# Silo whip for caked silos

**Who needs it and why**
- Silo-cleaning contractors break out caked grain, feed and cement without sending people in.
- They order singly, each for their own silos. They need an air-driven silo whip: a spinning flail head that hangs on its air hose from a rig on the silo roof.

**What it must do**
- Hang the head at any radius up to 5.5 m from the opening's middle; also serve silos only 4 m across.
- Work down to 30 m below the roof.
- Cover the full circle, and stay where it is set.
- Spin the head at 1,800 rpm.
- Raise and lower the head at 6 m/min or faster.
- Survive a head that catches in the silo.

**Site and interfaces**
- Manhole 610 mm square, in a roof 100 to 250 mm thick. On smaller openings, from 500 mm across, the site sets M12 roof anchors.
- Site air: 5.8 to 6.9 bar, up to 5 m³/min, 3/4 claw coupling.
- Outdoors, in abrasive dust that may explode: no electrics, no sparks from striking parts, everything earthed. Assessment to EN ISO 80079-36.

**Handling**
- Complete rig at most 300 kg; no single item longer than 3 m.
- Two people roll it across the roof.
- Where a person raises a load by hand, at most 200 N.
- The operator stands beside it, so fingers must be kept out of the drives.

**Business**
- 40 a year, works cost at most €15,000.
- We are a general machine builder. We weld, machine, form sheet and paint. Local suppliers offer castings, forgings, extrusions, mouldings, gears, laser cutting and plating.

**Design reasoning**

**1. What hangs on the arm**

With its flails the head weighs about 38 kg. Hose of 19 mm bore weighs 0.89 kg/m. The brief asks for 30 m; I carry 36 m of hanging hose, for a fifth in hand. Together that is 70 kg, or 700 N rounded up.

The hose hangs 6.4 m from the arm's pivot, so the payload alone makes 700 N × 6.4 m = 4.5 kN m. With the arm's own weight I design for about 5.2 kN m. A caught head is worse, because the hoist then pulls against the silo. That pull needs a set limit (decision 5).

**2. Everything that handles hose turns together**

A reel that stands still on the roof would be lighter to turn, but the loaded hose would twist each time the arm turns. So reel, winch, mast and arm all sit on one slewing ring, and the hose drops through its bore. Only the slack supply hoses trail. They allow half a turn each way, which covers the circle.

The ring is a bought four-point bearing rated at 40 kN m static. A slewing motor would add cost and another air circuit, so the crew turns the rig by two grab loops. A pin drops into one of 60 notches and holds the angle in 6° steps.

**3. A propped arm, not a cantilever**

A plain cantilever is simplest. At the brief's 5.5 m reach, 5.65 m from the pivot, a caught head pulling 1.14 kN makes 6.4 kN m at the root. In a 72 × 5 mm tube that is 390 MPa, well over the roughly 240 MPa yield of 6061-T6. A larger tube could carry it, but every section would be heavier to handle on a roof.

I prop the arm with a rope instead:
- The mast puts the pivot 1.2 m below the roof and the rope sheave about 0.7 m above it. The rope's lever about the pivot is 0.705 m, so it pulls 5.2 / 0.705 = 7.4 kN. Half that lever would need 15 kN, more than the winch's 1,200 kg.
- A bridge lifts the rope 195 mm above the arm's axis. Its moment there, 7.4 kN × 0.195 m = 1.4 kN m, roughly cancels the overhang's 700 N × 1.7 m = 1.2 kN m. The inner tubes work mainly as a strut.
- With a caught head the strut carries 11 kN from the rope and 1.1 kN from the hose. Its buckling load over 4.7 m is π²EI/L² = 18 kN.

Two 2,300 mm tubes and one of 1,480 mm are pinned in sleeves. One, two or three of them make arms of 1.8 to 6.4 m, which serves narrow silos and the 3 m limit.

**4. Raising it by hand**

A bought winch with 12.6:1 gearing and a load brake needs 7.4 kN × 41.5 mm / 12.6 / 230 mm = 106 N at the crank, before friction. Its frame bolts to a 100 × 40 mm box beam.

Lifting practice asks for a rope that breaks at 5 times its pull, here 37 kN. A common stainless rope of 7 mm breaks at 27 kN, only 3.6 times. I use a galvanised one with compacted strands, which breaks at 40 kN, 5.4 times, and runs on the same 7 mm sheaves and drum. Its end fork holds 37 kN, barely 5 times: a stronger one must replace it unless the weighed arm pulls no more.

At 2° past level, a button on the rope meets a block on the deck. Further cranking then loads the deck and not the arm. A nose on the mast foot stops the hanging arm.

**5. A reel that gives way**

The outer layer lies at 226 mm, so 700 N could ask for 158 N m. This is a safe bound, since the full load hangs only when the drum is nearly empty. The air gearmotor gives 60 N m, and a 15 to 76 tooth chain makes that 304 N m before losses. That is too much for a caught head. A friction limiter in the large sprocket therefore slips at 170 N m, which is 1.14 kN on the first layer.

The motor's spring brake closes whenever air is missing. Air enters through a rotary union and the drilled axle. Both hose sheaves have an 80 mm root radius, the least that the chosen hose allows.

**6. A head for dust**

The vane motor drives the spindle directly, through a jaw coupling. Each flail pulls 0.17 kg m × (188 rad/s)² = 6 kN, against a chain that breaks at 24 kN. Chain, block and block pin are brass, so the flails strike the wall without steel. Exhaust leaves downward past the hub. Braided hoses, the union's brush and earth leads bond the rig. The spindle's bearings alone are no sure path to earth, as their balls run on grease. A ring of conductive fibres therefore brushes the spindle between them, behind their seals, on a band ground bare of its phosphate and wiped free of oil. The reel's control stand would have no earth through its hoses, so a lead joins its foot to the air stand's earth stud, on faces kept free of paint.

**7. Holding on to the roof**

The rig's weight cannot balance the arm. Two rails span the manhole on feet 400 mm each side of the middle. Four M20 hook bolts grip under the roof's edge, and a second pin hole suits thick roofs. Sleeves in the end members take M12 anchors over smaller openings.

**8. Materials and processes at 40 a year**

The arm's tubes weigh 17 kg in aluminium and would weigh 50 kg in steel. That alone would take the rig past 300 kg. So frame, mast and arm are mainly 6061, with heavier walls where the arm's moment passes a weld. The cost aim rules out dies and patterns:
- **Frames:** sawn tube and bar, drilled in jigs and TIG welded. The rig's hollow sections get sleeves where bolts cross them.
- **Plates:** laser-cut; the slewing ring's three seats are machined after welding, which removes distortion.
- **Head, hubs and sheaves:** turned, with bores and seats cut together where they must align.
- **Reel discs and core:** spun discs, and a core rolled from 6 mm sheet.
- **Floor stands:** painted steel tube, where weight helps.
- **Bought:** ring, winch, motors, limiter, chain, bearings, castors, rope, hose and air units.

**9. Assembly and service**

1. Weld the frames; machine the ring seats.
2. Fit castors, clamps and ring to the base.
3. Fit the mast's sheaves, bolt the mast under the inner ring, then the tripod on top. Each has its own eight bolts, so either comes off alone.
4. Fit the winch with its sheave, the reel frame and the gearmotor; lower in the finished drum; fit and tension the chain; close the guard; wind on the hose.
5. Hang the arm's foot piece on the mast foot, pin the arm together, and rig rope and stays.
6. Build the head, with the earthing ring on the spindle before its bearings; couple it to the hose; pipe the two floor stands and join them by their earth lead.
7. Test for leaks and under load.

The chain is tensioned from the motor side with the guard on. Hose keepers come out, and at the mast the sheave's pin too, so that the hose passes with its coupling fitted.

**10. Check against the brief**

The changes called for below are not yet in the model that follows. They hold up its release.

- **Reach 5.5 m, and 4 m silos:** met; 6.25 m from the slew axis, or 1.6 m with the short tube alone.
- **Depth 30 m:** met; 36 m below the arm's tip, and still 30 m if the head's changes use up the spare hose.
- **Full circle, held:** met in 6° steps, 0.58 m apart at 5.5 m under flails that sweep 0.71 m, but the crew must turn back afterwards.
- **1,800 rpm:** missed so far; governed to it, but not shown to hold it on the site's air, and to be tested under load. At 2.8 m³/min the long hose loses about 1 bar (0.018 × 46 m / 0.019 m × 8.3 kg/m³ × (24 m/s)² / 2), so the motor will not see its rated 6.3 bar even from a 6.9 bar supply. The motor must therefore hold 1,800 rpm under load below 4.8 bar (5.8 − 1), which may take a larger one and more air. The hose's loss grows with the square of that air, so the pressure must be worked out again for the motor chosen.
- **6 m/min:** met by calculation; 8.3 m/min on the first layer at 45 motor rpm. The load takes at most 158 × 15 / 76 = 31 N m of the motor's 60.
- **Caught head:** limited to 1.14 kN; slip setting to be tested. Survival is open: the rope doesn't prop the arm sideways, where 1.14 kN × 6.4 m / 16.5 cm³ = 440 MPa at worst. The steepest sideways pull and the softened welds must be worked out, and the slew lock made to slip before the arm yields.
- **Manholes and roofs:** met for fit; the mast's parts reach 232 mm from the axis, and the clamps suit roofs up to 260 mm. A caught head pulls about 1.14 kN × 6 m / 0.425 m / 2 = 8 kN on each of two anchors; the site must be asked whether they and the roof hold that.
- **Air:** met with the present head motor; 2.8 + 0.5 = 3.3 m³/min. A larger one may take 5 − 0.5 = 4.5 m³/min at most.
- **Explosive dust:** no electrics, brass flails; rig, head and both floor stands are bonded, and the spindle has its brush. Missed for the head's aluminium, which can strike rusty steel. The assessment, with the aluminium head's knocks on rusty steel, and the earth resistance are to be tested. So is the limiter's temperature, as slipping makes 170 N m × 0.93 rad/s = 158 W of heat. The head must get brass bumpers wherever its aluminium could strike; their places and weight have to be worked out. Their weight, and that of a larger motor or a brake, comes off the spare hose, which allows 5 kg. The changed head must be weighed: making its 9 kg motor 6.3 / 4.8 = 1.3 times as large would alone take about 3 kg.
- **300 kg:** open. The parts add up to about 272 kg without the supply hoses. The 28 kg left must cover those hoses and all the changes called for here, with the hoist and its frame. To be weighed.
- **3 m:** met; the rig without its arm is 2.68 m long. The hoist must lift all of that clear of the roof before the mast can enter the manhole, so the legs of its frame must come apart.
- **Rolling:** four 125 mm castors of 100 kg each; effort to be tested.
- **200 N:** 106 N at the crank before friction; to be tested. Missed for tipping the rig upright and for one person lifting the head (38 kg, 373 N), which need lifting gear on site. The rig must get a lifting eye and bring its own hoist and frame; their weight has to be worked out against the 300 kg, and the eye's place over the rig's centre of mass, where the reel is in the way.
- **Fingers:** 6 mm gaps at the reel's rim; to be tested. Missed where the hose runs onto the open drum, which must get a guard.
- **€15,000:** not costed; parts and hours must be priced before release. Hand slewing, stock sections and bought units serve it.

Weak spots: the 100 mm rope sheaves are only 14 rope diameters and the winch drum 10, so the rope needs regular inspection. Its maker must confirm that it stands such bends, or both must grow. The operator judges depth by sight, so the hose must get depth marks. The head has no brake and must run down. That must be timed, and if the head can be at the manhole sooner, it needs a dust-tight brake.

design.py (build123d, millimetres) builds the pieces and their assembly, and ends with product, the parts list, where each made piece names the folder of its shop programs. Its other words: bodies: what moves as one, the first standing still; joins: how the copies of a body hold; joints: a tree, each at 0 in the pose drawn; stops: copies that meet at the end of a range; couples: gears, screws, belts and cables; cables: drawn only; order: each copy with the way it comes from, and how far; show: about six seconds of the product at work; stands: false if it is held, hung or bolted down; mounted: what a wall, door or bench holds; carries: the load of its use; yearly: how many are made in a year; spec: the ratings, loads, sizes and flows of such a product; drives: what moves each axis; tools: tool points with their payload. Part 1 of 5:

FILE: design.py
"""Pneumatic silo whip: roof frame, slewing ring, tripod with winch, hose reel, mast, boom, whip head and two air stands."""
import math
from collections import namedtuple
from functools import cache

from build123d import *


# Heights are taken from the silo's roof, which lies ROOF_Z over the hanging flails, and the slew axis is z.
# The boom points to -x, the reel stands at +x, and its guard faces -y.
X, Y, Z = Vector(1, 0, 0), Vector(0, 1, 0), Vector(0, 0, 1)
UP, DOWN = (Align.CENTER, Align.CENTER, Align.MIN), (Align.CENTER, Align.CENTER, Align.MAX)

# Threads and standard parts
G34, G38 = 26.441, 16.662  # ISO 228 G3/4 and G3/8
PITCH = {6: 1, 8: 1.25, 10: 1.5, 12: 1.75, 14: 1.5, 16: 2, 20: 2.5, 25: 1.5, 44: 1.5, 58: 1.5, 60: 2, G34: 1.814, G38: 1.337}
TAP_DRILL = {6: 5, 8: 6.8, 10: 8.5, 12: 10.2, 16: 14, 20: 17.5, G34: 24.65}
CLEAR = {6: 6.6, 8: 9, 10: 11, 12: 13.5, 16: 17.5, 20: 22}
FLATS = {6: 10, 8: 13, 10: 16, 12: 18, 16: 24, 20: 30, G34: 32, G38: 19}
HEX_HEAD = {6: 4, 8: 5.3, 10: 6.4, 12: 7.5, 16: 10, 20: 12.5}
CAP_HEAD = {6: (10, 5), 8: (13, 6), 10: (16, 8), 12: (18, 10)}  # diameter, key
NUT_H = {6: 5.2, 8: 6.8, 10: 8.4, 12: 10.8, 20: 18}
NYLON_H = 0.3  # of the thread's diameter
WASHER = {6: (6.4, 12, 1.6), 8: (8.4, 16, 1.6), 10: (10.5, 20, 2), 12: (13, 24, 2.5), 16: (17, 30, 3), 20: (21, 37, 3)}
PIPE_DEPTH = {G34: 14, G38: 9}  # how far a fitting is screwed in
PIPE_BORE = {G34: 19, G38: 10}
TAIL_L = {G34: 55, G38: 36}  # hose tail with its ferrule
ELBOW_H = {G34: 60, G38: 20}
HOSE_D, PALE_HOSE_D, ROPE_D = 29, 17, 7
EDGE, CENTRE_DEPTH = 1, 5  # lead-in chamfer; 60 degree centre hole
PIN_D, BOOM_PIN_D, STAY_PIN_D = 20, 16, 12  # ISO 2341 clevis pins
GUIDE_PIN_L, MAST_PIN_L, TIP_PIN_L, PIVOT_PIN_L, BOOM_PIN_L, STAY_PIN_L = 50, 110, 80, 90, 95, 30
PIN_HEAD = {20: (30, 5), 16: (25, 4.5), 12: (20, 4)}
PIN_HOLE, PIN_END = {20: 5, 16: 4, 12: 3.2}, {20: 8, 16: 6, 12: 5.5}  # the cross hole, and its distance from the tip
SPRING_PIN_D, SPRING_PIN_L = 6, 40  # ISO 8752
PIN_PLAY = 0.3  # takes up what a welding or drilling jig leaves
CRUSH = {6: (10, 1.5), 10: (16, 2.5)}  # tubes that carry a bolt through a hollow section: diameter, wall
CRUSH_HOLE = {size: d + 0.2 for size, (d, _) in CRUSH.items()}
BUSH_D, BUSH_L, BUSH_FLANGE_D, BUSH_FLANGE = 26, 20, 32, 3  # ISO 4379 flanged bush of solid bronze
LEAD_D, TERMINAL_T, TERMINAL_D, TERMINAL_REACH = 4, 1, 6, 13  # earth leads of 6 mm2 and their ring terminals

# Base
BASE_TURN = -5  # the rails against the boom's plane
BASE_L, BASE_W, BASE_TUBE = 1010, 590, 60
WALL, HEAVY_WALL = 3, 6  # the heavy one where the boom's moment of 5.2 kN m passes a weld
FOOT_H, FOOT_L, FOOT_X = 15, 70, 400
BASE_Z, BASE_TOP = FOOT_H + BASE_TUBE / 2, FOOT_H + BASE_TUBE
RAIL_Y, END_X, CROSS_X = (BASE_W - BASE_TUBE) / 2, (BASE_L - BASE_TUBE) / 2, 225
PAD_H, RAIL_PAD_L, CROSS_PAD_W, CROSS_PAD_L = 25, 90, 50, 150
CASTOR_PLATE = (100, 85, 15)
CASTOR_HOLES = (80, 60)  # top plate of a 125 mm castor
CASTOR_Y = 245
WHEEL_D, WHEEL_W, WHEEL_RIM, WHEEL_HUB, WHEEL_AXLE, CASTOR_T = 125, 37, 76, 44, 10, 3
FIXED_DROP, SWIVEL_DROP, SWIVEL_TRAIL = 87.5, 92.5, 38
CLAMP_X, CLAMP_T, CLAMP_W, CLAMP_LEG = 285, 8, 50, 98
CLAMP_ROD_D, CLAMP_ROD_L, CLAMP_ROD_Y, CLAMP_SPARE, POINTER_L = 20, 400, 224, 4, 20
CLAMP_FOOT, CLAMP_STEP = (40, 50, 130), 10
ROOF_T, THICK_ROOF_T = 100, 260  # the foot hooks under the roof, with its step against the wall of a 610 mm manhole
ANCHOR_Y, ANCHOR_TUBE = 160, (20, 3)  # M12 roof anchors hold the base over a manhole that is too small for the clamps

# Slewing ring: a bought four-point ball bearing
RING_R, RACE_R, RING_GAP, RING_BORE_R = 230, 194, 2.5, 158
OUTER_H, INNER_H, RACE_H = 30, 32, 16
SEAT_T, SEAT_BORE_R = 19, 200
SEAT_Z = BASE_TOP + PAD_H
RING_Z = SEAT_Z + SEAT_T
RING_PILOT_R, RING_PILOT_H = RING_BORE_R - 0.1, 2  # turn plate and mast flange centre in the ring's bore
OUTER_BOLT_R, OUTER_BOLTS, INNER_BOLT_R, INNER_BOLTS = 218, 12, 171, 8
SEAL_H, SEAL_Z, SEAL_LIP = 4, 10, 0.7
INDEX_T, INDEX_BORE_R, NOTCHES, NOTCH_W = 5, 198, 60, 10.5
LOCK_ANGLE, LOCK_R, LOCK_BLOCK = -47, 202, (40, 20, 66)
LOCK_D, LOCK_PIN_L, LOCK_HEAD, LOCK_BAR_L, LOCK_LIFT = 10, 34, (18, 24), 80, 10

# Tripod
TUBE, POST_R, POST_WALL, KNEE = 40, 170, 5, 34
TURN_PLATE_R, TURN_PLATE_BORE_R, TURN_PLATE_T = 195, 140, 13
TURN_TOP = RING_Z + INNER_H + TURN_PLATE_T
DECK_T, DECK_TOP = 8, 574
DECK_OUTLINE = [(-258, -55), (-60, -235), (180, -235), (180, -65), (205, -45), (205, 45), (180, 65), (180, 195), (-60, 195), (-258, 55)]
DECK_OPENING = [(-144, -30), (-40, -135), (105, -135), (105, 135), (-40, 135), (-144, 30)]
HEADER_Z, STUB_END_Y, STUB_L = 520, 215, 110
COLUMN_X, COLUMN_D, COLUMN_SLEEVE_D, COLUMN_SLEEVE_L = 155, 80, 88, 115
COLUMN_PIN_Z, COLUMN_TONGUE_L, COLUMN_FLANGE_D = 192, 48, 100
COLUMN_FLANGE_Z = COLUMN_PIN_Z + COLUMN_TONGUE_L / 2
PLATE_T, CHEEK_GAP = 8, 50
LOOP_D, LOOP_H, LOOP_L, LOOP_R, LOOP_Z, LOOP_LAP = 12, 122, 115, 25, 358, 10

# Winch: u runs up its beam, n stands on the beam's underside
BEAM_X, BEAM_SLOPE, BEAM_W, BEAM_H, BEAM_L = -235, 45, 100, 40, 325
BEAM_WALL = 10  # the guide cheeks are welded on the middle of its wide face
WINCH_W, WINCH_T = 120, 4
WINCH_SIDE = [(100, 40), (342, 40), (342, 168), (228, 218), (140, 162), (100, 72)]
WINCH_BOLTS = [(u, y) for u in (115, 310) for y in (-25, 15)]
WINCH_DRUM, WINCH_LAY, WINCH_CRANK, WINCH_TIE = (175, 132), (280, 150), (285, 75), (228, 206)
WINCH_GEAR_R, WINCH_TEETH, WINCH_FLANGE_R, WINCH_CORE_R = 84, 54, 78, 31
WINCH_COIL_Y, WINCH_TURNS = -51, (11, 6)  # on the first and the second layer, with the boom level
WINCH_ROPE_R = WINCH_CORE_R + 1.5 * ROPE_D
WINCH_WHEEL_R, WINCH_SHAFT_R = 58, 8
WINCH_FIRST, WINCH_SECOND = 3.5, 3.6  # ratios of its two spur stages
CRANK_L, CRANK_Y, CRANK_ANGLE, CRANK_GRIP = 230, -86, 154, 100
ROPE_SHEAVE_R, ROPE_SHEAVE_W, ROPE_FLARE = 50, 17, 20  # to the middle of the rope; each flank of the groove opens by this angle
HOSE_SHEAVE_R, HOSE_SHEAVE_W = 94.5, 43  # to the middle of the hose; the groove's root is the hose's least bend radius
GUIDE_SHEAVE, GUIDE_CHEEK_W, SIDE_PLAY = (6, 115), 44, 0.5
KEEPER_D, ROPE_KEEPER_R = 16, 67  # a bar beside each sheave keeps the slack rope or hose in its groove
ROPE_TRAVEL = 950  # between hanging and level
OVER_LEVEL = 2  # degrees that the boom may rise past level, so that the rope's stop stays unloaded in work
ROPE_STOP, STOP_BLOCK, STOP_BLOCK_AT, STOP_HOLE = (20, 32), (60, 25, 82), (-172, -13), 12

# Reel frame
FRAME_X, NEAR_Y, FAR_Y, SIDE_START = 155, -210, 170, -50
LOWER_Z, UPPER_Z, ARM_Z = DECK_TOP + TUBE / 2, 715, 1022
ARM_START, ARM_END, FRAME_STUB_Y = 130, 567, 100
BRACE_D, LONG_BRACE_X, SHORT_BRACE_X = 25, 535, 35
FRAME_BOLT_X = (-33, 100)
RISER = (50, 25, 167)
BLOCK_H, BLOCK_L, BLOCK_W, BLOCK_BOLTS, BLOCK_FOOT, BLOCK_TOP, BLOCK_BODY = 47.6, 167, 48, 127, 18, 93, 28  # UCP207
INSERT_D, INSERT_W, INSERT_RIM, INSERT_SHORT, INSERT_LONG, INSERT_GRUB = 72, 20, 46, 17.5, 25.4, 18.4
NEAR_BLOCK_Y, FAR_BLOCK_Y = NEAR_Y - 5, FAR_Y + 5
REEL_X, REEL_Z = 215, ARM_Z + TUBE / 2 + RISER[1] + BLOCK_H

# Reel
DISC_R, DISC_T, DISC_LIP = 292, 3, 9
DRUM_NEAR, DRUM_W = -132, 240
DRUM_FAR = DRUM_NEAR + DRUM_W
CORE_R, CORE_T = 135, 6  # the wall bears four layers of taut hose, also along the window's free edge
WINDOW_FROM, WINDOW_TO, WINDOW_W, WINDOW_R = 8, -20, 100, 10  # degrees round the core: a spanner reaches the elbow's nut through this window
SLOT_TO, SLOT_W = -90, 36  # the hose rises through the slot that follows it, clear of every edge
CLIP_ANGLE, CLIP_ASIDE, CLIP_W, CLIP_T, CLIP_FOOT_T, LEAD_IN_END = -105, 24, 15, 2.8, 2.4, -125
COIL_R, COIL_TURNS = 226, 8  # to the middle of the outer layer
HUB_T, HUB_LIP, HUB_BOSS_D, HUB_L, HUB_SCREW_R, TIE_R = 10, 3, 64, 40, 55, 115
AXLE_D, AXLE_NEAR, AXLE_FAR, AXLE_END_D, AXLE_STEP = 35, -267, 205, 25, -243
AXLE_KEY, AXLE_KEY_Y = (10, 8, 100), -134  # DIN 6885
OUTLET_Y, OUTLET_D, OUTLET_W, OUTLET_SEAL_Y, OUTLET_SCREW_Y = 25, 80, 84, 22, -33
O_RING_CORD, O_GROOVE_W, O_GROOVE_DEPTH = 2.5, 3.4, 2
SPACER_D = 45
CHAIN_PITCH, CHAIN_ROLLER, CHAIN_INSIDE, CHAIN_W, CHAIN_PLATE, CHAIN_LINKS = 12.7, 8.51, 7.75, 14.5, 11.8, 122  # ISO 606 08B-1
SMALL_TEETH, LARGE_TEETH, TOOTH_W, CHAIN_Y = 15, 76, 7.2, -168
# The limiter slips at a hose pull of 1.14 kN on the first layer: 11 kN in the rope, and two thirds of the boom's buckling load
LIMITER_D, LIMITER_L, LIMITER_HUB_D, LINING_T, SLIP_TORQUE = 88, 50, 58, 3, 170
MOTOR_X, MOTOR_FACE_Y, MOTOR_PLATE_T = 302, -134, 10  # the plate lies flush with the disc's rim, so that the guard slides off past both
MOTOR_FLANGE, MOTOR_BOLTS, MOTOR_SHAFT_D, MOTOR_SHAFT_L = (80, 96, 14), (56, 76), 20, 36
MOTOR_D, MOTOR_L, MOTOR_CAP_L = 72, 266, 84
MOTOR_SLIDE, NUT_BAR = (4, 9), (16, 8, 72)  # toward the reel and away from it: together more than two links of chain
MOTOR_KEY = (6, 6, 25)
FINGER_GAP = 6  # from the turning disc's rim to the motor plate and to the guard
GUARD_R, GUARD_T, GUARD_DEPTH, GUARD_CORNER = 187, 2, 40, 20
SKIRT_STEP = 5  # inside the disc's rim the skirts stand this much higher, and keep a finger from the chain
GUARD_Y = NEAR_Y + TUBE / 2
GUARD_BOTTOM, GUARD_LEFT, GUARD_RIGHT, GUARD_SEAM, GUARD_SLOT = 605, 236, 378, 1035, 52
LAP, LAP_X, LAP_SCREWS = (70, 55, 6), (100, 342), 44
GUARD_POST_Z = (860, 960)
BRAKE_T, BRAKE_Y, BRAKE_BOLT_X, BRAKE_SCREW_Z, BRAKE_SLIT = 20, -245, 38, 27, 2
BRAKE_HALF = [(22, 40), (22, -20), (78, -78), (78, -112)]
BRAKE_CORNER, BRAKE_LEAN, BRAKE_TURN, LINER_D = 6, 10, 30, 28
UNION_W, UNION_L, UNION_GAP, UNION_SCREWS = 50, 70, 18, (14, 56)
MOUNT_D, MOUNT_H, MOUNT_STUD, UNION_STAY_T = 20, 15, 8, 6

# Mast: it hangs under the roof
MAST_FLANGE_R, MAST_BORE_R, MAST_FLANGE_T = 190, 128, 18
MAST_TOP = RING_Z - MAST_FLANGE_T
LEG_R, LEG = 155, 50
FRONT_LEG_END, SIDE_LEG_END = -360, -905
RUNG_Z, REAR_RUNG_Z, STRUT_Z = (-40, -300), -680, -815
PIVOT_X, PIVOT_Z = LEG_R, FOOT_H - 1220
MAST_FOOT_H, MAST_FOOT_FRONT, STOP_REACH, STOP_NOSE = 80, (-32, -15), 70, (25, 42)
MAST_GAP, MAST_CHEEK_T, CHEEK_BLOCK = 70, 12, (60, 55)  # the hose's claw coupling passes between the cheeks
ROPE_SHEAVE_Z, MAST_HOSE_SHEAVE = -480, (-135, -680)
CHEEK_TIE_D, CHEEK_TIE_R, CHEEK_TIE_ANGLE, HOSE_KEEPER_D, HOSE_KEEPER_R = 30, 74, -30, 20, 122
MAST_CHEEK = [(-180, -365), (-130, -365), (-70, -490), (-70, -580), (3, -660), (3, -700), (-80, -740), (-165, -740), (-205, -690), (-205, -440)]
DIAGONAL_D, DIAGONAL_WALL, DIAGONAL_TOP, DIAGONAL_STEP, DIAGONAL_FOOT_Z = 32, 4, (-135, -550), 30, -1080
DOUBLER_W, DOUBLER_L, DOUBLER_Z = 60, 210, -1045

# Boom, measured from its pivot; inside the silo
REACH = 6250
BOOM_D, BOOM_WALL, SLEEVE_D, SLEEVE_WALL = 72, 5, 85, 6
LONG_TUBE, SHORT_TUBE, TUBE_GAP, TUBE_HOLE, SEAT_FROM_END = 2300, 1480, 5, 55, 565
SLEEVE_L, END_SLEEVE_L, END_PLATE, END_PLATE_T = 300, 200, 100, 10
BOOM_START = STOP_REACH + END_PLATE_T
JOINTS = [BOOM_START + n * (LONG_TUBE + 2 * TUBE_GAP) for n in (1, 2)]
BOOM_END = JOINTS[1] + SHORT_TUBE + 2 * TUBE_GAP
TIP = PIVOT_X + REACH - HOSE_SHEAVE_R
FOOT_CHEEK_GAP, FOOT_CHEEK_W = LEG + 2 * BUSH_FLANGE + 1, 70
HANGER_CHEEK_R, HANGER_LOBE_R, TIP_KEEPER_R = 95, 18, 120
HORN_D, HORN_Z, HORN_RUNS, HORN_ANGLE, HORN_R = 12, 42, (130, 90), 25, 50
BRIDGE_W, BRIDGE_T, BRIDGE_R, BRIDGE_LEAN, BRIDGE_HALF, BRIDGE_Z, BRIDGE_TIP = 95, 10, 20, 30, 100, 195, 22
STAY_L, STAY_HOLE, FERRULE_D, YOKE_T, YOKE_L = 600, 12.5, 13, 10, 70
FORK_D, FORK_W, FORK_SLOT, FORK_THROAT, FORK_L = 26, 21, 11, 30, 100

# Whip head, measured from its top; inside the silo
HEAD_DROP, LEAST_DROP, MOST_DROP = 2000, 500, 36000  # under the boom's tip
HEAD_D, HEAD_L, COVER_WALL = 220, 560, 5
MANIFOLD_D, MANIFOLD_H, RIM_H, SPIGOT_L = 196, 60, 8, 25
COVER_BORE = HEAD_D - 2 * COVER_WALL + 2  # bored at both ends
SPIGOT_D = COVER_BORE - 0.2
COVER_END, COVER_SCREWS, COVER_SCREW_Z = -477, 4, 13
EYE_BOLT_R, HEAD_MOTOR_BOLT_R, INLET_D, MOTOR_PILOT_H = 72, 50, 35, 3
HEAD_MOTOR_D, HEAD_MOTOR_END, STUB_D = 136, -215, 19
MOTOR_END_T, CYLINDER_R, ROTOR_R, GALLERY_D, JOURNAL_L = 26, 46, 37, 14, 6
COUPLING_D, COUPLING_TOP, COUPLING_HUB, COUPLING_JAW = 55, -222, 30, 18
SPINDLE_TOP = COUPLING_TOP - COUPLING_HUB - COUPLING_JAW
FLYWHEEL_D, FLYWHEEL_TOP, FLYWHEEL_T, SEAT_D = 196, -318, 25, 30
BEARING_BORE, BEARING_D, BEARING_W = 35, 72, 17  # 6207 with clearance C4: both rings sit tight, and the exhaust chills the housing
UPPER_BEARING, LOWER_BEARING, SPINDLE_D = -358, -440, 44
EARTH_RING_W = 8
NECK_D, NECK_TOP, HOUSING_FACE, HOUSING_RECESS_D, EXHAUST_R, EXHAUST_D, EXHAUSTS = 96, -352, -470, 120, 96, 14, 6
CAP_D, CAP_T, CAP_SCREW_R, LIP_SEAL_D, LIP_SEAL_W = 112, 8, 44, 52, 7
FLAIL_HUB_D, FLAIL_HUB_TOP, SPINDLE_END, HUB_RECESS_D, PULLER_R = 180, -487, -530, 70, 27
POCKET_W, POCKET_FLOOR, FLAIL_Z = 10, 58, 29 - HEAD_L
FLAIL_BOLT_R, FLAIL_BOLT_D, FLAIL_BOLT_L, FLAIL_THREAD, FLAIL_THREAD_L = 74, 10, 30, 8, 13  # ISO 7379
FLAIL_SEAT, FLAIL_SINK_D, FLAIL_SINK = 40, 17, 10.2
SUPPORT_D, SUPPORT_T = 42, 2.5  # DIN 988 S
SPINDLE_KEY = (8, 7, 36)
LINK_WIRE, LINK_PITCH, LINK_R, LINKS = 8, 32, 10, 7  # links as in DIN 5685 A
FLAIL_BLOCK, FLAIL_SLOT, FLAIL_BLOCK_HOLE = (30, 30, 50), (10, 30), 15
FLAIL_PIN_D, FLAIL_PIN_HEAD, FLAIL_PIN_LAND = 10, 14.1, 0.3
FLAIL_GROOVE, FLAIL_GROOVES = (4, 2), (27, 35, 43)
CLAW_H, GRIP_TOP, GRIP_L, GRIP_WIRE, GRIP_EYE_R = 42, 400, 185, 5, 14
EYE_RING_Z, EYE_RING_R, EYE_RING_WIRE = 26, 21, 12  # DIN 580 M12

# Air stand: x runs against the flow, from the post at the outlet
STAND_AT, STAND_TURN = (735, 230), -20
STAND_TUBE, STAND_WALL, STAND_FOOT_L, STAND_SPAN, PIPE_Z, SHELF_T = 25, 2, 200, 280, 347, 6
PIPE_CLAMP, PIPE_CLAMP_SCREWS = (30, 62, 44), 44
SHELF_Z = PIPE_Z - PIPE_CLAMP[2] / 2
UNIT_W, UNIT_H, BOWL_D = 76, 64, 68
BOWL_THREAD, BONNET_THREAD, DOME_THREAD, UNIT_THREAD_L = 60, 44, 14, 10
OILER_X, REGULATOR_X, FILTER_X, TEE_X, TEE_L = -82, 126, 202, 332, 56
VALVE_L, HEAD_VALVE_X, INLET_VALVE_X = 62, -161, 401
BRANCH_AT, BRANCH_UNIT = (70, 190), (120, 44, 50)
EARTH_Z, EARTH_BAND_X, EARTH_BAND_W, EARTH_TERMINAL = 205, 252, 12, 30

# Reel control stand
CONTROL_AT, CONTROL_TURN, CONTROL_SPAN, CONTROL_POST_H = (337, 518), 30, 150, 180
CONTROL_FOOT_W = 40  # solid, so that the lever does not tip the stand
CONTROL_EARTH_END = 15  # from a foot's end to its earth screw
CONTROL_VALVE, CONTROL_Z, CONTROL_SCREWS, CONTROL_THROW = (56, 50, 84), 118, 40, 30
HOSE_TIE_W, HOSE_TIE_T, HOSE_TIE_SPAN = 7.6, 1.6, PALE_HOSE_D + 1


# ---------------------------------------------------------------- Features and stock

Drilled = namedtuple("Drilled", "at along d depth tap blind ream sink", defaults=(0, False, False, 0))
Cut = namedtuple("Cut", "section length start end holes", defaults=((0, 0), (0, 0), ()))
Strip = namedtuple("Strip", "width thickness radius runs angles holes tabs", defaults=((), ()))
Rod = namedtuple("Rod", "d radius runs angle")


def at(origin, along=Z, across=None):
    """A place whose z lies along one way and whose x lies across it."""
    along = Vector(along).normalized()
    across = Vector(across) if across is not None else (Y if abs(along.X) > 0.9 else X)
    return Location(Plane(Vector(origin), x_dir=across - along * across.dot(along), z_dir=along))


def upright(y, x=0, z=0):
    """The place of a plate that is drawn in x and z and reaches from y toward the guard's side."""
    return at((x, y, z), -Y, X)


def point(frame, *p):
    return (frame * Pos(*p)).position


def way(frame, v):
    return point(frame, Vector(v)) - frame.position


def polar(r, angle, z=0):
    return Vector(r * math.cos(math.radians(angle)), r * math.sin(math.radians(angle)), z)


def circle_of(count, first=0):
    return [first + 360 * k / count for k in range(count)]


def grid(dx, dy):
    return [(i * dx / 2, j * dy / 2) for i in (-1, 1) for j in (-1, 1)]


def tapped(start, along, size, depth, blind=False):
    return Drilled(Vector(start), Vector(along), TAP_DRILL[size], depth, size, blind)


def drilled(start, along, d, depth, ream=False):
    return Drilled(Vector(start), Vector(along), d, depth, ream=ream)


def drill(holes):
    """Cuts holes into the part that is being built. A blind thread is drilled three pitches deeper."""
    for h in holes:
        with Locations(at(h.at, h.along)):
            Cylinder((h.tap or h.d) / 2, h.depth, align=UP, mode=Mode.SUBTRACT)
            if h.sink:
                Cone(h.sink / 2, 0, h.sink / 2, align=UP, mode=Mode.SUBTRACT)
            if h.blind:
                full = h.depth + 3 * PITCH.get(h.tap, 0)
                Cylinder(h.d / 2, full, align=UP, mode=Mode.SUBTRACT)
                with Locations((0, 0, full)):
                    Cone(h.d / 2, 0, 0.3 * h.d, align=UP, mode=Mode.SUBTRACT)


def outline(points):
    """A face through corner points, whichever way round they are listed."""
    area = sum(a[0] * b[1] - b[0] * a[1] for a, b in zip(points, [*points[1:], points[0]]))
    return Polygon(*(points if area > 0 else points[::-1]), align=None, mode=Mode.PRIVATE)


def turned(profile, holes=()):
    """A round piece from its half section, as (radius, z)."""
    with BuildPart() as piece:
        with BuildSketch(Plane.XZ):
            add(outline(profile))
        revolve(axis=Axis.Z)
        drill(holes)
    return piece.part


def ring(bore, d, length, z=0, edge=0):
    """The half section of a plain ring, with its outer edges broken."""
    r, top = d / 2, z + length
    rim = [(r - edge, top), (r, top - edge), (r, z + edge), (r - edge, z)] if edge else [(r, top), (r, z)]
    return [(bore / 2, top), *rim, (bore / 2, z)]


def plate(corners, thickness, radius=0, openings=(), holes=()):
    """A flat plate with rounded corners, round openings (x, y, diameter) and drilled holes."""
    with BuildPart() as piece:
        with BuildSketch() as face:
            add(outline(corners))
            if radius:
                fillet(face.vertices(), radius)
            for x, y, d in openings:
                with Locations((x, y)):
                    Circle(d / 2, mode=Mode.SUBTRACT)
        extrude(amount=thickness)
        drill(holes)
    return piece.part


def rectangle(w, h):
    return [(-w / 2, -h / 2), (w / 2, -h / 2), (w / 2, h / 2), (-w / 2, h / 2)]


def lug(width, reach, thickness, holes):
    """A plate that stands on y = 0, with a round end about (0, reach)."""
    with BuildPart() as piece:
        with BuildSketch():
            Rectangle(width, reach, align=(Align.CENTER, Align.MIN))
            with Locations((0, reach)):
                Circle(width / 2)
        extrude(amount=thickness)
        drill(holes)
    return piece.part


def box(w, wall, h=None, r=2):
    return {"type": "box", "w": w, "h": h or w, "wall": wall, "r": r}


def bar(w, h):
    return {"type": "rect", "w": w, "h": h}


def tube(d, wall):
    return {"type": "tube", "d": d, "wall": wall}


def round_stock(d):
    return {"type": "round", "d": d}


def sawn(cut):
    """A length of stock along z, with its end cuts (mitre, bevel) and its holes."""
    s, spare = cut.section, 200
    with BuildPart() as piece:
        with BuildSketch(Plane.XY.offset(-spare)):
            if s["type"] == "round":
                Circle(s["d"] / 2)
            elif s["type"] == "tube":
                Circle(s["d"] / 2)
                Circle(s["d"] / 2 - s["wall"], mode=Mode.SUBTRACT)
            elif s["type"] == "box":
                RectangleRounded(s["w"], s["h"], s["r"])
                Rectangle(s["w"] - 2 * s["wall"], s["h"] - 2 * s["wall"], mode=Mode.SUBTRACT)
            else:
                Rectangle(s["w"], s["h"])
        extrude(amount=cut.length + 2 * spare)
        for z, angles, keep in ((0, cut.start, Keep.TOP), (cut.length, cut.end, Keep.BOTTOM)):
            split(bisect_by=Plane((0, 0, z), z_dir=(*(-math.tan(math.radians(a)) for a in angles), 1)), keep=keep)
        drill(cut.holes)
    return piece.part


def strut(section, a, face_a, b, face_b, across=None):
    """The cut and the place of a member that runs from a on one flat face to b on another."""
    a, b = Vector(a), Vector(b)
    place = at(a, b - a, across if across is not None else face_a)
    u, v, w = (way(place, axis) for axis in (X, Y, Z))
    ends = [tuple(math.degrees(math.atan(-n.dot(side) / n.dot(w))) for side in (u, v)) for n in (face_a, face_b)]
    return Cut(section, (b - a).length, *ends), place


def strip_runs(strip):
    """Where each straight run of a bent strip begins, and the height of each bend's axis over it."""
    places, pivots = [Location()], [strip.thickness + strip.radius if a > 0 else -strip.radius for a in strip.angles]
    for run, angle, pivot in zip(strip.runs, strip.angles, pivots):
        places.append(places[-1] * Pos(run, 0, pivot) * Rot(0, -angle, 0) * Pos(0, 0, -pivot))
    return places, pivots


def strip_holes(strip):
    places, _ = strip_runs(strip)
    return [drilled(point(places[n], s, y, 0), way(places[n], Z), d, strip.thickness) for n, s, y, d in strip.holes]


def bent_strip(strip):
    """A strip that starts flat along x and folds up at positive angles; holes are (run, along, across, diameter), and tabs on its +y edge (run, from, to, height)."""
    places, pivots = strip_runs(strip)
    with BuildPart() as piece:
        for place, run in zip(places, strip.runs):
            with Locations(place):
                Box(run, strip.width, strip.thickness, align=(Align.MIN, Align.CENTER, Align.MIN))
        for n, start, end, height in strip.tabs:
            with Locations(places[n] * Pos(start, strip.width / 2)):
                Box(end - start, height, strip.thickness, align=Align.MIN)
        for place, run, angle, pivot in zip(places, strip.runs, strip.angles, pivots):
            with BuildSketch(Plane(place * at((run, 0, strip.thickness / 2), X, Y))):
                Rectangle(strip.width, strip.thickness)
            revolve(axis=Axis(point(place, run, 0, pivot), -Y if angle > 0 else Y), revolution_arc=abs(angle))
        drill(strip_holes(strip))
    return piece.part


def bent_rod(rod):
    """A rod that starts along x and bends toward y."""
    with BuildPart() as piece:
        with BuildLine() as path:
            last = Line((0, 0), (rod.runs[0], 0))
            for run in rod.runs[1:]:
                arc = JernArc(last @ 1, last % 1, rod.radius, rod.angle)
                last = Line(arc @ 1, arc @ 1 + (arc % 1) * run)
        with BuildSketch(Plane.YZ):
            Circle(rod.d / 2)
        sweep(path=path.line)
    return piece.part


def round_bar(a, b, d, mode=Mode.ADD):
    """Adds a cylinder from a to b to the part that is being built."""
    a, b = Vector(a), Vector(b)
    with Locations(at(a, b - a)):
        Cylinder(d / 2, (b - a).length, align=UP, mode=mode)


def hexagon(flats, place, height, mode=Mode.ADD):
    with BuildSketch(Plane(place), mode=Mode.PRIVATE) as face:
        RegularPolygon(flats / 2, 6, major_radius=False)
    extrude(face.sketch, amount=height, mode=mode)


def sectors(r0, r1, z, height, middles, span, mode=Mode.ADD):
    """Adds ring sectors about z to the part that is being built."""
    for a in middles:
        with BuildSketch(Plane.XZ.rotated((0, 0, a - span / 2)), mode=Mode.PRIVATE) as face:
            with Locations((r0, z)):
                Rectangle(r1 - r0, height, align=(Align.MIN, Align.MIN))
        revolve(face.sketch, axis=Axis.Z, revolution_arc=span, mode=mode)


def key_depth(key):
    """How deep a DIN 6885 key lies in its shaft."""
    return {6: 3.5, 8: 4, 10: 5}[key[0]]


def key_place(shaft_d, key, z):
    """The floor of a keyway on the +x side of a shaft along z."""
    return at((shaft_d / 2 - key_depth(key), 0, z), X, Z)


def key_top(shaft_d, key):
    """From the axis to the floor of the hub's keyway."""
    return shaft_d / 2 - key_depth(key) + key[1] + 0.3


def shaft_keyway(shaft_d, key, z):
    with BuildSketch(Plane(key_place(shaft_d, key, z)), mode=Mode.PRIVATE) as slot:
        SlotOverall(key[2], key[0])
    extrude(slot.sketch, amount=key[1], mode=Mode.SUBTRACT)


def hub_keyway(shaft_d, key, z0, z1):
    with Locations((0, 0, z0)):
        Box(key_top(shaft_d, key), key[0], z1 - z0, align=(Align.MIN, Align.CENTER, Align.MIN), mode=Mode.SUBTRACT)


# ---------------------------------------------------------------- Standard parts

@cache
def fastener(name):
    """A screw, nut or washer by its standard's name, such as ISO4017 M12x50."""
    kind, size = name.split(" M")
    d, length = (*map(int, size.split("x")), 0)[:2]
    with BuildPart() as piece:
        if length:
            Cylinder(d / 2, length, align=DOWN)
            chamfer(piece.edges().sort_by(Axis.Z)[0], 0.6)
        if kind == "ISO4017":
            hexagon(FLATS[d], Location(), HEX_HEAD[d])
        elif kind == "ISO4762":
            Cylinder(CAP_HEAD[d][0] / 2, d, align=UP)
            hexagon(CAP_HEAD[d][1], Pos(0, 0, d / 2), d, Mode.SUBTRACT)
        elif kind == "ISO7380":
            Cylinder(0.875 * d, 0.15 * d, align=UP)
            with Locations((0, 0, 0.15 * d)):
                Cone(0.875 * d, 0.45 * d, 0.4 * d, align=UP)
            hexagon(0.625 * d, Pos(0, 0, 0.2 * d), d, Mode.SUBTRACT)
        elif kind == "ISO4026":
            hexagon(d / 2, Pos(0, 0, -d / 3), d, Mode.SUBTRACT)
        elif kind == "ISO7089":
            Cylinder(WASHER[d][1] / 2, WASHER[d][2], align=UP)
            Hole(WASHER[d][0] / 2)
        elif kind in ("ISO4032", "ISO7040"):
            hexagon(FLATS[d], Location(), NUT_H[d])
            if kind == "ISO7040":
                Cylinder(FLATS[d] / 2 - 0.5, NUT_H[d] + NYLON_H * d, align=UP)
            Hole(d / 2)
    return piece.part


def clevis_pin(d, length):
    head, high = PIN_HEAD[d]
    r = d / 2 - 0.02
    profile = [(0, high), (head / 2 - 1.5, high), (head / 2, high - 1.5), (head / 2, 0), (r, 0), (r, 3 - length), (r - 1.5, -length), (0, -length)]
    return turned(profile, [drilled((-d, 0, PIN_END[d] - length), X, PIN_HOLE[d], 2 * d)])


def clip_on(pin, d, length):
    """The place of the clip in a clevis pin."""
    return pin * Pos(0, 0, PIN_END[d] - length)


def r_clip(pin, wire, length):
    grip, loop, bend, y = (pin + wire) / 2 + 0.05, 2.4 * wire, 2 * wire, 3.2 * wire
    x = math.sqrt((grip + bend) ** 2 - y ** 2)
    back = -x - math.sqrt((bend + loop) ** 2 - (y - loop) ** 2)
    f, g, tip = loop / (loop + bend), grip / (grip + bend), length + back - loop - wire / 2
    with BuildPart() as clip:
        with BuildLine() as path:
            Line((tip, 0), (back, 0))
            a = TangentArc((back, 0), (back + f * (-x - back), loop + f * (y - loop)), tangent=(-1, 0))
            b = TangentArc(a @ 1, (-g * x, g * y), tangent=a % 1)
            c = TangentArc(b @ 1, (g * x, g * y), tangent=b % 1)
            TangentArc(c @ 1, (x + 0.77 * bend, y - 0.64 * bend), tangent=c % 1)
        with BuildSketch(Plane((tip, 0, 0), z_dir=-X)):
            Circle(wire / 2)
        sweep(path=path.line)
    return clip.part


def parallel_key(key):
    with BuildPart() as piece:
        with BuildSketch():
            SlotOverall(key[2], key[0])
        extrude(amount=key[1])
    return piece.part


def o_ring(bore):
    with BuildPart() as piece:
        Torus((bore + O_RING_CORD) / 2, O_RING_CORD / 2)
    return piece.part


def hose_tail(size, elbow=False):
    """A pipe thread that points to -z, a hexagon, and the crimp ferrule of a hose: along z, or along x on an elbow."""
    ferrule, corner = (HOSE_D if size == G34 else PALE_HOSE_D) + 4, Vector(0, 0, ELBOW_H[size] if elbow else 0)
    out = X if elbow else Z
    end = corner + out * TAIL_L[size]
    with BuildPart() as tail:
        Cylinder(size / 2, PIPE_DEPTH[size], align=DOWN)
        hexagon(FLATS[size], Location(), 8)
        if elbow:
            with Locations((0, 0, 8)):
                Box(0.8 * FLATS[size], 0.8 * FLATS[size], corner.Z + 0.4 * FLATS[size] - 8, align=UP)
            hexagon(FLATS[size], at(corner + X * 0.42 * FLATS[size], X), 0.4 * TAIL_L[size] - 0.44 * FLATS[size])  # swivel nut
        round_bar(corner, end, PIPE_BORE[size] + 4)
        round_bar(end - out * 0.6 * TAIL_L[size], end, ferrule)
        round_bar((0, 0, -PIPE_DEPTH[size]), corner + Z * (PIPE_BORE[size] / 2), PIPE_BORE[size], Mode.SUBTRACT)
        round_bar(corner, end, PIPE_BORE[size] - 1, Mode.SUBTRACT)
    return tail.part


def tail_end(place, size, elbow=False):
    """Where the hose leaves a tail, and its way."""
    return (point(place, TAIL_L[size], 0, ELBOW_H[size]), way(place, X)) if elbow else (point(place, 0, 0, TAIL_L[size]), way(place, Z))


def port(start, along, size):
    return Drilled(Vector(start), Vector(along), size, PIPE_DEPTH[size] + 2, size)


def socket(start, along, size, depth):
    """A tapped hole in a bought unit."""
    return Drilled(Vector(start), Vector(along), size, depth, size)


def ring_terminal(size):
    """The palm lies on z = 0, and the lead leaves along x."""
    with BuildPart() as terminal:
        Cylinder(size / 2 + 2.5, TERMINAL_T, align=UP)
        Box(size + 4, TERMINAL_D - 1, TERMINAL_D / 2, align=(Align.MIN, Align.CENTER, Align.MIN))
        with Locations((0, 0, TERMINAL_T)):
            Box(2 * size + 4, TERMINAL_D, TERMINAL_D, align=UP, mode=Mode.SUBTRACT)
        round_bar((size + 3, 0, TERMINAL_D / 2 + 0.2), terminal_end(size), TERMINAL_D)
        Hole(WASHER[size][0] / 2)
    return terminal.part


def terminal_end(size):
    return Vector(size + TERMINAL_REACH, 0, TERMINAL_D / 2 + 0.2)


def make_large_terminal():
    return ring_terminal(8)


def make_small_terminal():
    return ring_terminal(6)


def make_spring_pin():
    with BuildPart() as pin:
        add(turned(ring(SPRING_PIN_D - 2.4, SPRING_PIN_D + 0.04, SPRING_PIN_L, edge=0.6)))
        Box(SPRING_PIN_D, 1, SPRING_PIN_L, align=(Align.MIN, Align.CENTER, Align.MIN), mode=Mode.SUBTRACT)
    return pin.part


def make_guide_pin():
    return clevis_pin(PIN_D, GUIDE_PIN_L)


def make_mast_pin():
    return clevis_pin(PIN_D, MAST_PIN_L)


def make_tip_pin():
    return clevis_pin(PIN_D, TIP_PIN_L)


def make_keeper_pin():
    return clevis_pin(BOOM_PIN_D, TIP_PIN_L)


def make_stay_pin():
    return clevis_pin(STAY_PIN_D, STAY_PIN_L)


def make_pivot_pin():
    return clevis_pin(PIN_D, PIVOT_PIN_L)


def make_boom_pin():
    return clevis_pin(BOOM_PIN_D, BOOM_PIN_L)


def make_large_clip():
    return r_clip(PIN_D, 4, 78)


def make_small_clip():
    return r_clip(BOOM_PIN_D, 3, 62)


def make_stay_clip():
    return r_clip(STAY_PIN_D, 2.5, 45)


def make_bush():
    r, deep = BUSH_D / 2 + 0.02, BUSH_L - BUSH_FLANGE
    return turned([(PIN_D / 2 + 0.01, BUSH_FLANGE), (BUSH_FLANGE_D / 2, BUSH_FLANGE), (BUSH_FLANGE_D / 2, 0), (r, 0), (r, 0.6 - deep), (r - 0.6, -deep), (PIN_D / 2 + 0.01, -deep)])


def make_hose_tail():
    return hose_tail(G34)


def make_hose_elbow():
    return hose_tail(G34, elbow=True)


def make_small_hose_tail():
    return hose_tail(G38)


def make_small_hose_elbow():
    return hose_tail(G38, elbow=True)


# ---------------------------------------------------------------- Base

PLACES = {}  # each piece's name, and the places of its copies
BASE = Rot(0, 0, BASE_TURN)
SIDES = (-1, 1)

BASE_RAIL = Cut(box(BASE_TUBE, HEAVY_WALL), BASE_L, holes=[drilled((BASE_TUBE / 2, 0, BASE_L / 2 + s * FOOT_X), -X, CRUSH_HOLE[10], BASE_TUBE) for s in SIDES])
RAIL_SLEEVE = Cut(tube(*CRUSH[10]), BASE_TUBE)
CROSS_MEMBER = Cut(box(BASE_TUBE, HEAVY_WALL), BASE_W - 2 * BASE_TUBE)
END_MEMBER = Cut(box(BASE_TUBE, WALL), CROSS_MEMBER.length,
                 holes=[drilled((BASE_TUBE / 2, 0, CROSS_MEMBER.length / 2 + s * ANCHOR_Y), -X, ANCHOR_TUBE[0] + 0.25, BASE_TUBE) for s in SIDES])
ANCHOR_SLEEVE = Cut(tube(*ANCHOR_TUBE), BASE_TOP)
BASE_FOOT = Cut(bar(FOOT_H, BASE_TUBE), FOOT_L, holes=[tapped((FOOT_H / 2, 0, FOOT_L / 2), -X, 10, FOOT_H)])
RAIL_PAD, CROSS_PAD = Cut(bar(PAD_H, BASE_TUBE), RAIL_PAD_L), Cut(bar(PAD_H, CROSS_PAD_W), CROSS_PAD_L)
SEAT_HOLES = [tapped(polar(OUTER_BOLT_R, a, SEAT_T), -Z, 12, SEAT_T) for a in circle_of(OUTER_BOLTS, 15)]
CASTOR_PLATE_HOLES = [tapped((x, y, CASTOR_PLATE[2]), -Z, 8, CASTOR_PLATE[2]) for x, y in grid(*CASTOR_HOLES)]
CLAMP_HOLE = RAIL_Y + BASE_TUBE / 2 - CLAMP_ROD_Y  # from where the strap's legs begin
CLAMP_STRAP = Strip(CLAMP_W, CLAMP_T, CLAMP_T, (CLAMP_LEG, BASE_TUBE + 1 - 2 * CLAMP_T, CLAMP_LEG), (90, 90),
                    [(0, CLAMP_LEG - CLAMP_HOLE, 0, CLEAR[CLAMP_ROD_D]), (2, CLAMP_HOLE, 0, CLEAR[CLAMP_ROD_D])])
CLAMP_TOP = BASE_TOP + CLAMP_T
CLAMP_NUT_Z = CLAMP_TOP + WASHER[CLAMP_ROD_D][2]
CLAMP_HEAD_Z, CLAMP_FOOT_Z = CLAMP_NUT_Z + NUT_H[CLAMP_ROD_D] + CLAMP_SPARE, CLAMP_STEP - ROOF_T - CLAMP_FOOT[1] / 2
CLAMP_FOOT_CUT = Cut(bar(CLAMP_FOOT[1], CLAMP_FOOT[0]), CLAMP_FOOT[2])
CLAMP_FOOT_HOLES = [drilled((0, -CLAMP_FOOT[0] / 2, CLAMP_FOOT[0] / 2), Y, SPRING_PIN_D, CLAMP_FOOT[0]),
                    tapped((CLAMP_FOOT[1] / 2, 0, CLAMP_FOOT[0] / 2), -X, CLAMP_ROD_D, CLAMP_FOOT[1])]
# The two pins in the rod's frame, whose x points along the foot: through the foot, and as a pointer in the head
ROD_PINS = [at((0, -SPRING_PIN_L / 2, CLAMP_FOOT_Z - CLAMP_HEAD_Z), Y), at((FLATS[CLAMP_ROD_D] / 2 + POINTER_L, 0, HEX_HEAD[CLAMP_ROD_D] / 2), -X, Z)]


def make_base_rail():
    return sawn(BASE_RAIL)


def make_rail_sleeve():
    return sawn(RAIL_SLEEVE)


def make_cross_member():
    return sawn(CROSS_MEMBER)


def make_end_member():
    return sawn(END_MEMBER)


def make_anchor_sleeve():
    return sawn(ANCHOR_SLEEVE)


def make_base_foot():
    return sawn(BASE_FOOT)


def make_rail_pad():
    return sawn(RAIL_PAD)


def make_cross_pad():
    return sawn(CROSS_PAD)


def make_bearing_seat():
    return turned(ring(2 * SEAT_BORE_R, 2 * RING_R, SEAT_T), SEAT_HOLES)


def make_castor_plate():
    return plate(rectangle(*CASTOR_PLATE[:2]), CASTOR_PLATE[2], 6, holes=CASTOR_PLATE_HOLES)


def make_clamp_strap():
    return bent_strip(CLAMP_STRAP)


def make_clamp_foot():
    """Its step lies against the manhole's wall, so that it cannot turn away while the nut is tightened."""
    with BuildPart() as foot:
        add(sawn(CLAMP_FOOT_CUT))
        with Locations((CLAMP_FOOT[1] / 2, 0, CLAMP_FOOT[0])):
            Box(CLAMP_STEP, CLAMP_FOOT[0], CLAMP_FOOT[2], align=(Align.MAX, Align.CENTER, Align.MIN), mode=Mode.SUBTRACT)
        drill(CLAMP_FOOT_HOLES)
    return foot.part


def make_clamp_rod():
    """Pinned to its foot, it makes a hook bolt: the nut draws it up, and the pointer shows where the foot lies. The lowest hole is for thick roofs."""
    with BuildPart() as rod:
        add(fastener(f"ISO4017 M{CLAMP_ROD_D}x{CLAMP_ROD_L}"), rotation=(0, 0, 30))
        drill([drilled(pin.position, way(pin, Z), SPRING_PIN_D, 2 * SPRING_PIN_L) for pin in (*ROD_PINS, Pos(0, 0, ROOF_T - THICK_ROOF_T) * ROD_PINS[0])])
    return rod.part


def castor_top():
    return plate(rectangle(*CASTOR_PLATE[:2]), CASTOR_T, 8, [(x, y, CLEAR[8]) for x, y in grid(*CASTOR_HOLES)])


def castor_fork(top, trail, drop, width):
    """Two pressed legs with their crown and axle bolt; the castor's plate lies on z = 0 and the wheel stands out along z."""
    outside = WHEEL_HUB / 2 + CASTOR_T
    with BuildPart() as fork:
        with BuildSketch(Plane.XZ):
            with Locations((0, top + 4)):
                Rectangle(width, 8)
            with Locations((trail, drop)):
                Circle(15)
            make_hull()
        extrude(amount=outside, both=True)
        with Locations((0, 0, top + CASTOR_T)):
            Box(2 * WHEEL_D, WHEEL_HUB, 2 * WHEEL_D, align=UP, mode=Mode.SUBTRACT)
        round_bar((trail, -outside, drop), (trail, outside, drop), WHEEL_AXLE)
        for s in SIDES:
            hexagon(FLATS[10], at((trail, s * outside, drop), Y * s), HEX_HEAD[10])
    return fork.part


def make_fixed_castor():
    with BuildPart() as castor:
        add(castor_top())
        add(castor_fork(0, 0, FIXED_DROP, 58))
    return castor.part


def make_swivel_castor():
    with BuildPart() as castor:
        add(castor_top())
        Cylinder(29, 8, align=UP)  # upper race
        Cylinder(6, 17.2, align=UP)  # king pin
        with Locations((0, 0, 17.2)):
            Cylinder(9, 3, align=UP)
    return castor.part


def make_swivel_fork():
    with BuildPart() as fork:
        add(castor_fork(14, SWIVEL_TRAIL, SWIVEL_DROP, 64))
        with Locations((0, 0, 8.1)):
            Cylinder(32, 5.9, align=UP)  # lower race
        Cylinder(6.1, 18, align=UP, mode=Mode.SUBTRACT)
    return fork.part


def tyre():
    with BuildPart() as piece:
        Cylinder(WHEEL_D / 2, WHEEL_W)
        fillet(piece.edges().filter_by(GeomType.CIRCLE), 8)
        Hole(WHEEL_RIM / 2)
    return piece.part


def wheel_centre():
    """Two dished steel pressings on a hub."""
    rim, hub = WHEEL_RIM / 2, WHEEL_HUB / 2 - 0.2
    side = [(WHEEL_AXLE / 2 + 0.1, hub), (12, hub), (14, 10), (rim - 8, 10), (rim - 3, WHEEL_W / 2), (rim, WHEEL_W / 2)]
    return turned(side + [(r, -z) for r, z in side[::-1]])


def make_fixed_wheel():
    return wheel_centre()


def make_fixed_tyre():
    return tyre()


def make_swivel_wheel():
    return wheel_centre()


def make_swivel_tyre():
    return tyre()


CLAMPS = [(i, j) for i in SIDES for j in SIDES]
CLAMP_AXES = [BASE * at((i * CLAMP_X, j * CLAMP_ROD_Y, 0), Z, X * i) for i, j in CLAMPS]
SWIVELS = [BASE * at((BASE_L / 2 + CASTOR_PLATE[2], s * CASTOR_Y, BASE_Z), X, -Y) for s in SIDES]
FIXED = [at((ARM_END + CASTOR_PLATE[2], y, ARM_Z), X, Z) for y in (NEAR_Y, FAR_Y)]
PLACES |= {
    "Base rail": [BASE * at((-BASE_L / 2, s * RAIL_Y, BASE_Z), X, Z) for s in SIDES],
    "Rail sleeve": [BASE * Pos(i * FOOT_X, j * RAIL_Y, FOOT_H) for i, j in CLAMPS],
    **{name: [BASE * at((s * x, -CROSS_MEMBER.length / 2, BASE_Z), Y, Z) for s in SIDES] for name, x in (("Cross member", CROSS_X), ("End member", END_X))},
    "Anchor sleeve": [BASE * Pos(i * END_X, j * ANCHOR_Y, 0) for i, j in CLAMPS],
    "Base foot": [BASE * at((i * FOOT_X - FOOT_L / 2, j * RAIL_Y, FOOT_H / 2), X, Z) for i, j in CLAMPS],
    "Foot bolt": [BASE * Pos(i * FOOT_X, j * RAIL_Y, BASE_TOP + WASHER[10][2]) for i, j in CLAMPS],
    "Foot washer": [BASE * Pos(i * FOOT_X, j * RAIL_Y, BASE_TOP) for i, j in CLAMPS],
    "Rail pad": [BASE * at((0, s * SEAT_BORE_R, BASE_TOP + PAD_H / 2), Y * s, Z) for s in SIDES],
    "Cross pad": [BASE * at((s * CROSS_X, -CROSS_PAD_L / 2, BASE_TOP + PAD_H / 2), Y, Z) for s in SIDES],
    "Bearing seat": [BASE * Pos(0, 0, SEAT_Z)],
    "Castor plate": [p * Pos(0, 0, -CASTOR_PLATE[2]) for p in SWIVELS + FIXED],
    "Castor screw": [p * Pos(x, y, CASTOR_T) for p in SWIVELS + FIXED for x, y in grid(*CASTOR_HOLES)],
    "Swivel castor": SWIVELS,
    "Swivel fork": SWIVELS,
    **{name: [p * at((SWIVEL_TRAIL, 0, SWIVEL_DROP), Y) for p in SWIVELS] for name in ("Swivel wheel", "Swivel tyre")},
    "Fixed castor": FIXED,
    **{name: [p * at((0, 0, FIXED_DROP), Y) for p in FIXED] for name in ("Fixed wheel", "Fixed tyre")},
    "Clamp strap": [BASE * at((i * CLAMP_X, j * (BASE_W / 2 - CLAMP_LEG), CLAMP_TOP), -Z, Y * j) for i, j in CLAMPS],
    **{name: [p * Pos(0, 0, z) for p in CLAMP_AXES] for name, z in (("Rod washer", CLAMP_TOP), ("Rod nut", CLAMP_NUT_Z), ("Clamp rod", CLAMP_HEAD_Z))},
    "Clamp foot": [p * at((-CLAMP_FOOT[0] / 2, 0, CLAMP_FOOT_Z), X, Z) for p in CLAMP_AXES],
    "Spring pin": [p * Pos(0, 0, CLAMP_HEAD_Z) * pin for pin in ROD_PINS for p in CLAMP_AXES],
}


# ---------------------------------------------------------------- Slewing ring

OUTER_BORE_R, INNER_RIM_R = RACE_R + RING_GAP, RACE_R - RING_GAP
RACE_Z = [(OUTER_H + s * RACE_H) / 2 for s in SIDES]
OUTER_ANGLES, INNER_ANGLES, GREASE_ANGLE = circle_of(OUTER_BOLTS, 15), circle_of(INNER_BOLTS, 22.5), 90

GREASE_SOCKETS = [socket(polar(RING_R, GREASE_ANGLE, OUTER_H / 2), polar(-1, GREASE_ANGLE), 6, 8)]
INNER_SOCKETS = [socket(polar(INNER_BOLT_R, a), Z, 12, INNER_H) for a in INNER_ANGLES]


def race(r, toward):
    return [(r, RACE_Z[0]), (RACE_R - toward * 0.025, RACE_Z[0]), (RACE_R - toward * 0.025, RACE_Z[1]), (r, RACE_Z[1])]


def make_outer_ring():
    holes = [drilled(polar(OUTER_BOLT_R, a), Z, CLEAR[12], OUTER_H) for a in OUTER_ANGLES]
    return turned([*ring(2 * OUTER_BORE_R, 2 * RING_R, OUTER_H), *race(OUTER_BORE_R, -1)], holes + GREASE_SOCKETS)


def make_inner_ring():
    bore = [(RING_BORE_R + 0.5, INNER_H), (RING_BORE_R, INNER_H - 0.5), (RING_BORE_R, 0.5), (RING_BORE_R + 0.5, 0)]
    return turned([*bore, (INNER_RIM_R, 0), *race(INNER_RIM_R, 1), (INNER_RIM_R, INNER_H)], INNER_SOCKETS)


def make_ring_seal():
    return turned([(OUTER_BORE_R, 0), (OUTER_BORE_R, SEAL_H), (INNER_RIM_R - SEAL_LIP, SEAL_H), (INNER_RIM_R - SEAL_LIP, SEAL_H - 1), (RACE_R, 0)])


def make_grease_nipple():
    with BuildPart() as nipple:
        add(turned([(0.8, 11), (2.2, 11), (3.25, 9), (2.3, 7), (2.3, 3), (3, 3), (3, -5.5), (0.8, -5.5)]))
        hexagon(7, Pos(0, 0, 0.1), 3)
    return nipple.part


def make_index_ring():
    """The lock pin drops into one of its notches."""
    with BuildPart() as piece:
        with BuildSketch():
            Circle(RING_R)
            Circle(INDEX_BORE_R, mode=Mode.SUBTRACT)
            with PolarLocations(LOCK_R - NOTCH_W / 2, NOTCHES):
                SlotCenterToCenter(NOTCH_W, NOTCH_W, mode=Mode.SUBTRACT)
            with PolarLocations(OUTER_BOLT_R, OUTER_BOLTS, OUTER_ANGLES[0]):
                Circle(CLEAR[12] / 2, mode=Mode.SUBTRACT)
        extrude(amount=INDEX_T)
    return piece.part


def ring_bolt_holes(thickness):
    return [drilled(polar(INNER_BOLT_R, a, thickness), -Z, CLEAR[12], thickness) for a in INNER_ANGLES]


def ring_plate(face, thickness):
    """A plate that lies on the inner ring at z = 0, with a pilot in its bore. Both are milled after welding."""
    with BuildPart() as piece:
        extrude(face, amount=thickness)
        with BuildSketch():
            add(face)
            Circle(RING_PILOT_R, mode=Mode.INTERSECT)
        extrude(amount=-RING_PILOT_H)
        drill(ring_bolt_holes(thickness))
    return piece.part


ON_RING, UNDER_RING = Pos(0, 0, RING_Z + INNER_H), at((0, 0, RING_Z), -Z, X)
PLACES |= {
    "Outer ring": [BASE * Pos(0, 0, RING_Z)],
    "Inner ring": [Pos(0, 0, RING_Z)],
    "Ring seal": [at((0, 0, RING_Z + OUTER_H / 2 + s * SEAL_Z), Z * s) for s in SIDES],
    "Grease nipple": [BASE * Pos(0, 0, RING_Z) * at(h.at, -h.along, Z) for h in GREASE_SOCKETS],
    "Index ring": [BASE * Pos(0, 0, RING_Z + OUTER_H)],
    "Outer ring bolt": [BASE * Rot(0, 0, a + 90) * Pos(0, -OUTER_BOLT_R, RING_Z + OUTER_H + INDEX_T) for a in OUTER_ANGLES],
    "Inner ring washer": [p * Pos(h.at) for p, t in ((ON_RING, TURN_PLATE_T), (UNDER_RING, MAST_FLANGE_T)) for h in ring_bolt_holes(t)],
    "Turn plate bolt": [ON_RING * Pos(h.at + Z * WASHER[12][2]) for h in ring_bolt_holes(TURN_PLATE_T)],
    "Mast bolt": [UNDER_RING * Pos(h.at + Z * WASHER[12][2]) for h in ring_bolt_holes(MAST_FLANGE_T)],
}


# ---------------------------------------------------------------- Tripod

DECK_Z = DECK_TOP - DECK_T
POST_ANGLES = (-90, 180, 90)
FRAME_BOLTS = [(x, y) for x in FRAME_BOLT_X for y in (NEAR_Y, FAR_Y)]
TRIPOD_POST = Cut(box(TUBE, POST_WALL), DECK_Z - TURN_TOP)
DECK_KNEE, KNEE_PLACE = strut(box(TUBE, WALL), (-POST_R - TUBE / 2, 0, DECK_Z - KNEE), X, (-POST_R - TUBE / 2 - KNEE, 0, DECK_Z), Z)
TRIPOD_STUB = Cut(box(TUBE, WALL), STUB_L)
HEADER_RUN = POST_R - 1.5 * TUBE
TRIPOD_HEADER, HEADER_PLACE = strut(box(25, WALL, TUBE), (-POST_R, -TUBE / 2, 0), Y, (-1.5 * TUBE, -TUBE / 2 - HEADER_RUN, 0), X)
COLUMN_Z = COLUMN_FLANGE_Z + PLATE_T
COLUMN = Cut(tube(COLUMN_D, 4), DECK_Z - COLUMN_Z)
COLUMN_SLEEVE = Cut(tube(COLUMN_SLEEVE_D, 3.8), COLUMN_SLEEVE_L)
COLUMN_TONGUE = Cut(bar(LEG, LEG), COLUMN_TONGUE_L, holes=[drilled((0, -LEG / 2, COLUMN_TONGUE_L / 2), Y, CLEAR[12], LEG)])
COLUMN_LUG_HOLES = [drilled((0, COLUMN_PIN_Z - TURN_TOP, PLATE_T), -Z, CLEAR[12], PLATE_T)]
GRAB_LOOP = Rod(LOOP_D, LOOP_R, (LOOP_L - LOOP_R, LOOP_H - 2 * LOOP_R, LOOP_L - LOOP_R), 90)
LOCK_START = LOCK_R + 14 - LOCK_BLOCK[2]
LOCK_BLOCK_CUT = Cut(bar(LOCK_BLOCK[1], LOCK_BLOCK[0]), LOCK_BLOCK[2], holes=[drilled((LOCK_BLOCK[1] / 2, 0, LOCK_R - LOCK_START), -X, LOCK_D + 0.2, LOCK_BLOCK[1])])

# The winch's frame: x runs up the beam, y stands on it, z points away from the guard's side
WINCH = at((BEAM_X, 0, DECK_TOP), Y, (-math.cos(math.radians(BEAM_SLOPE)), 0, math.sin(math.radians(BEAM_SLOPE))))
BEAM_START = -BEAM_H / 2 / math.tan(math.radians(BEAM_SLOPE))
WINCH_BEAM = Cut(box(BEAM_H, BEAM_WALL, BEAM_W), BEAM_L - BEAM_START, (BEAM_SLOPE - 90, 0),
                 holes=[drilled((BEAM_H / 2, y, u - BEAM_START), -X, CRUSH_HOLE[10], BEAM_H) for u, y in WINCH_BOLTS])
GUIDE_CHEEK_HOLES = [drilled((0, GUIDE_SHEAVE[1] - BEAM_H, PLATE_T), -Z, PIN_D + PIN_PLAY, PLATE_T)]
KEEPER = Cut(tube(KEEPER_D, WALL), ROPE_SHEAVE_W + BUSH_FLANGE + 2 * SIDE_PLAY)
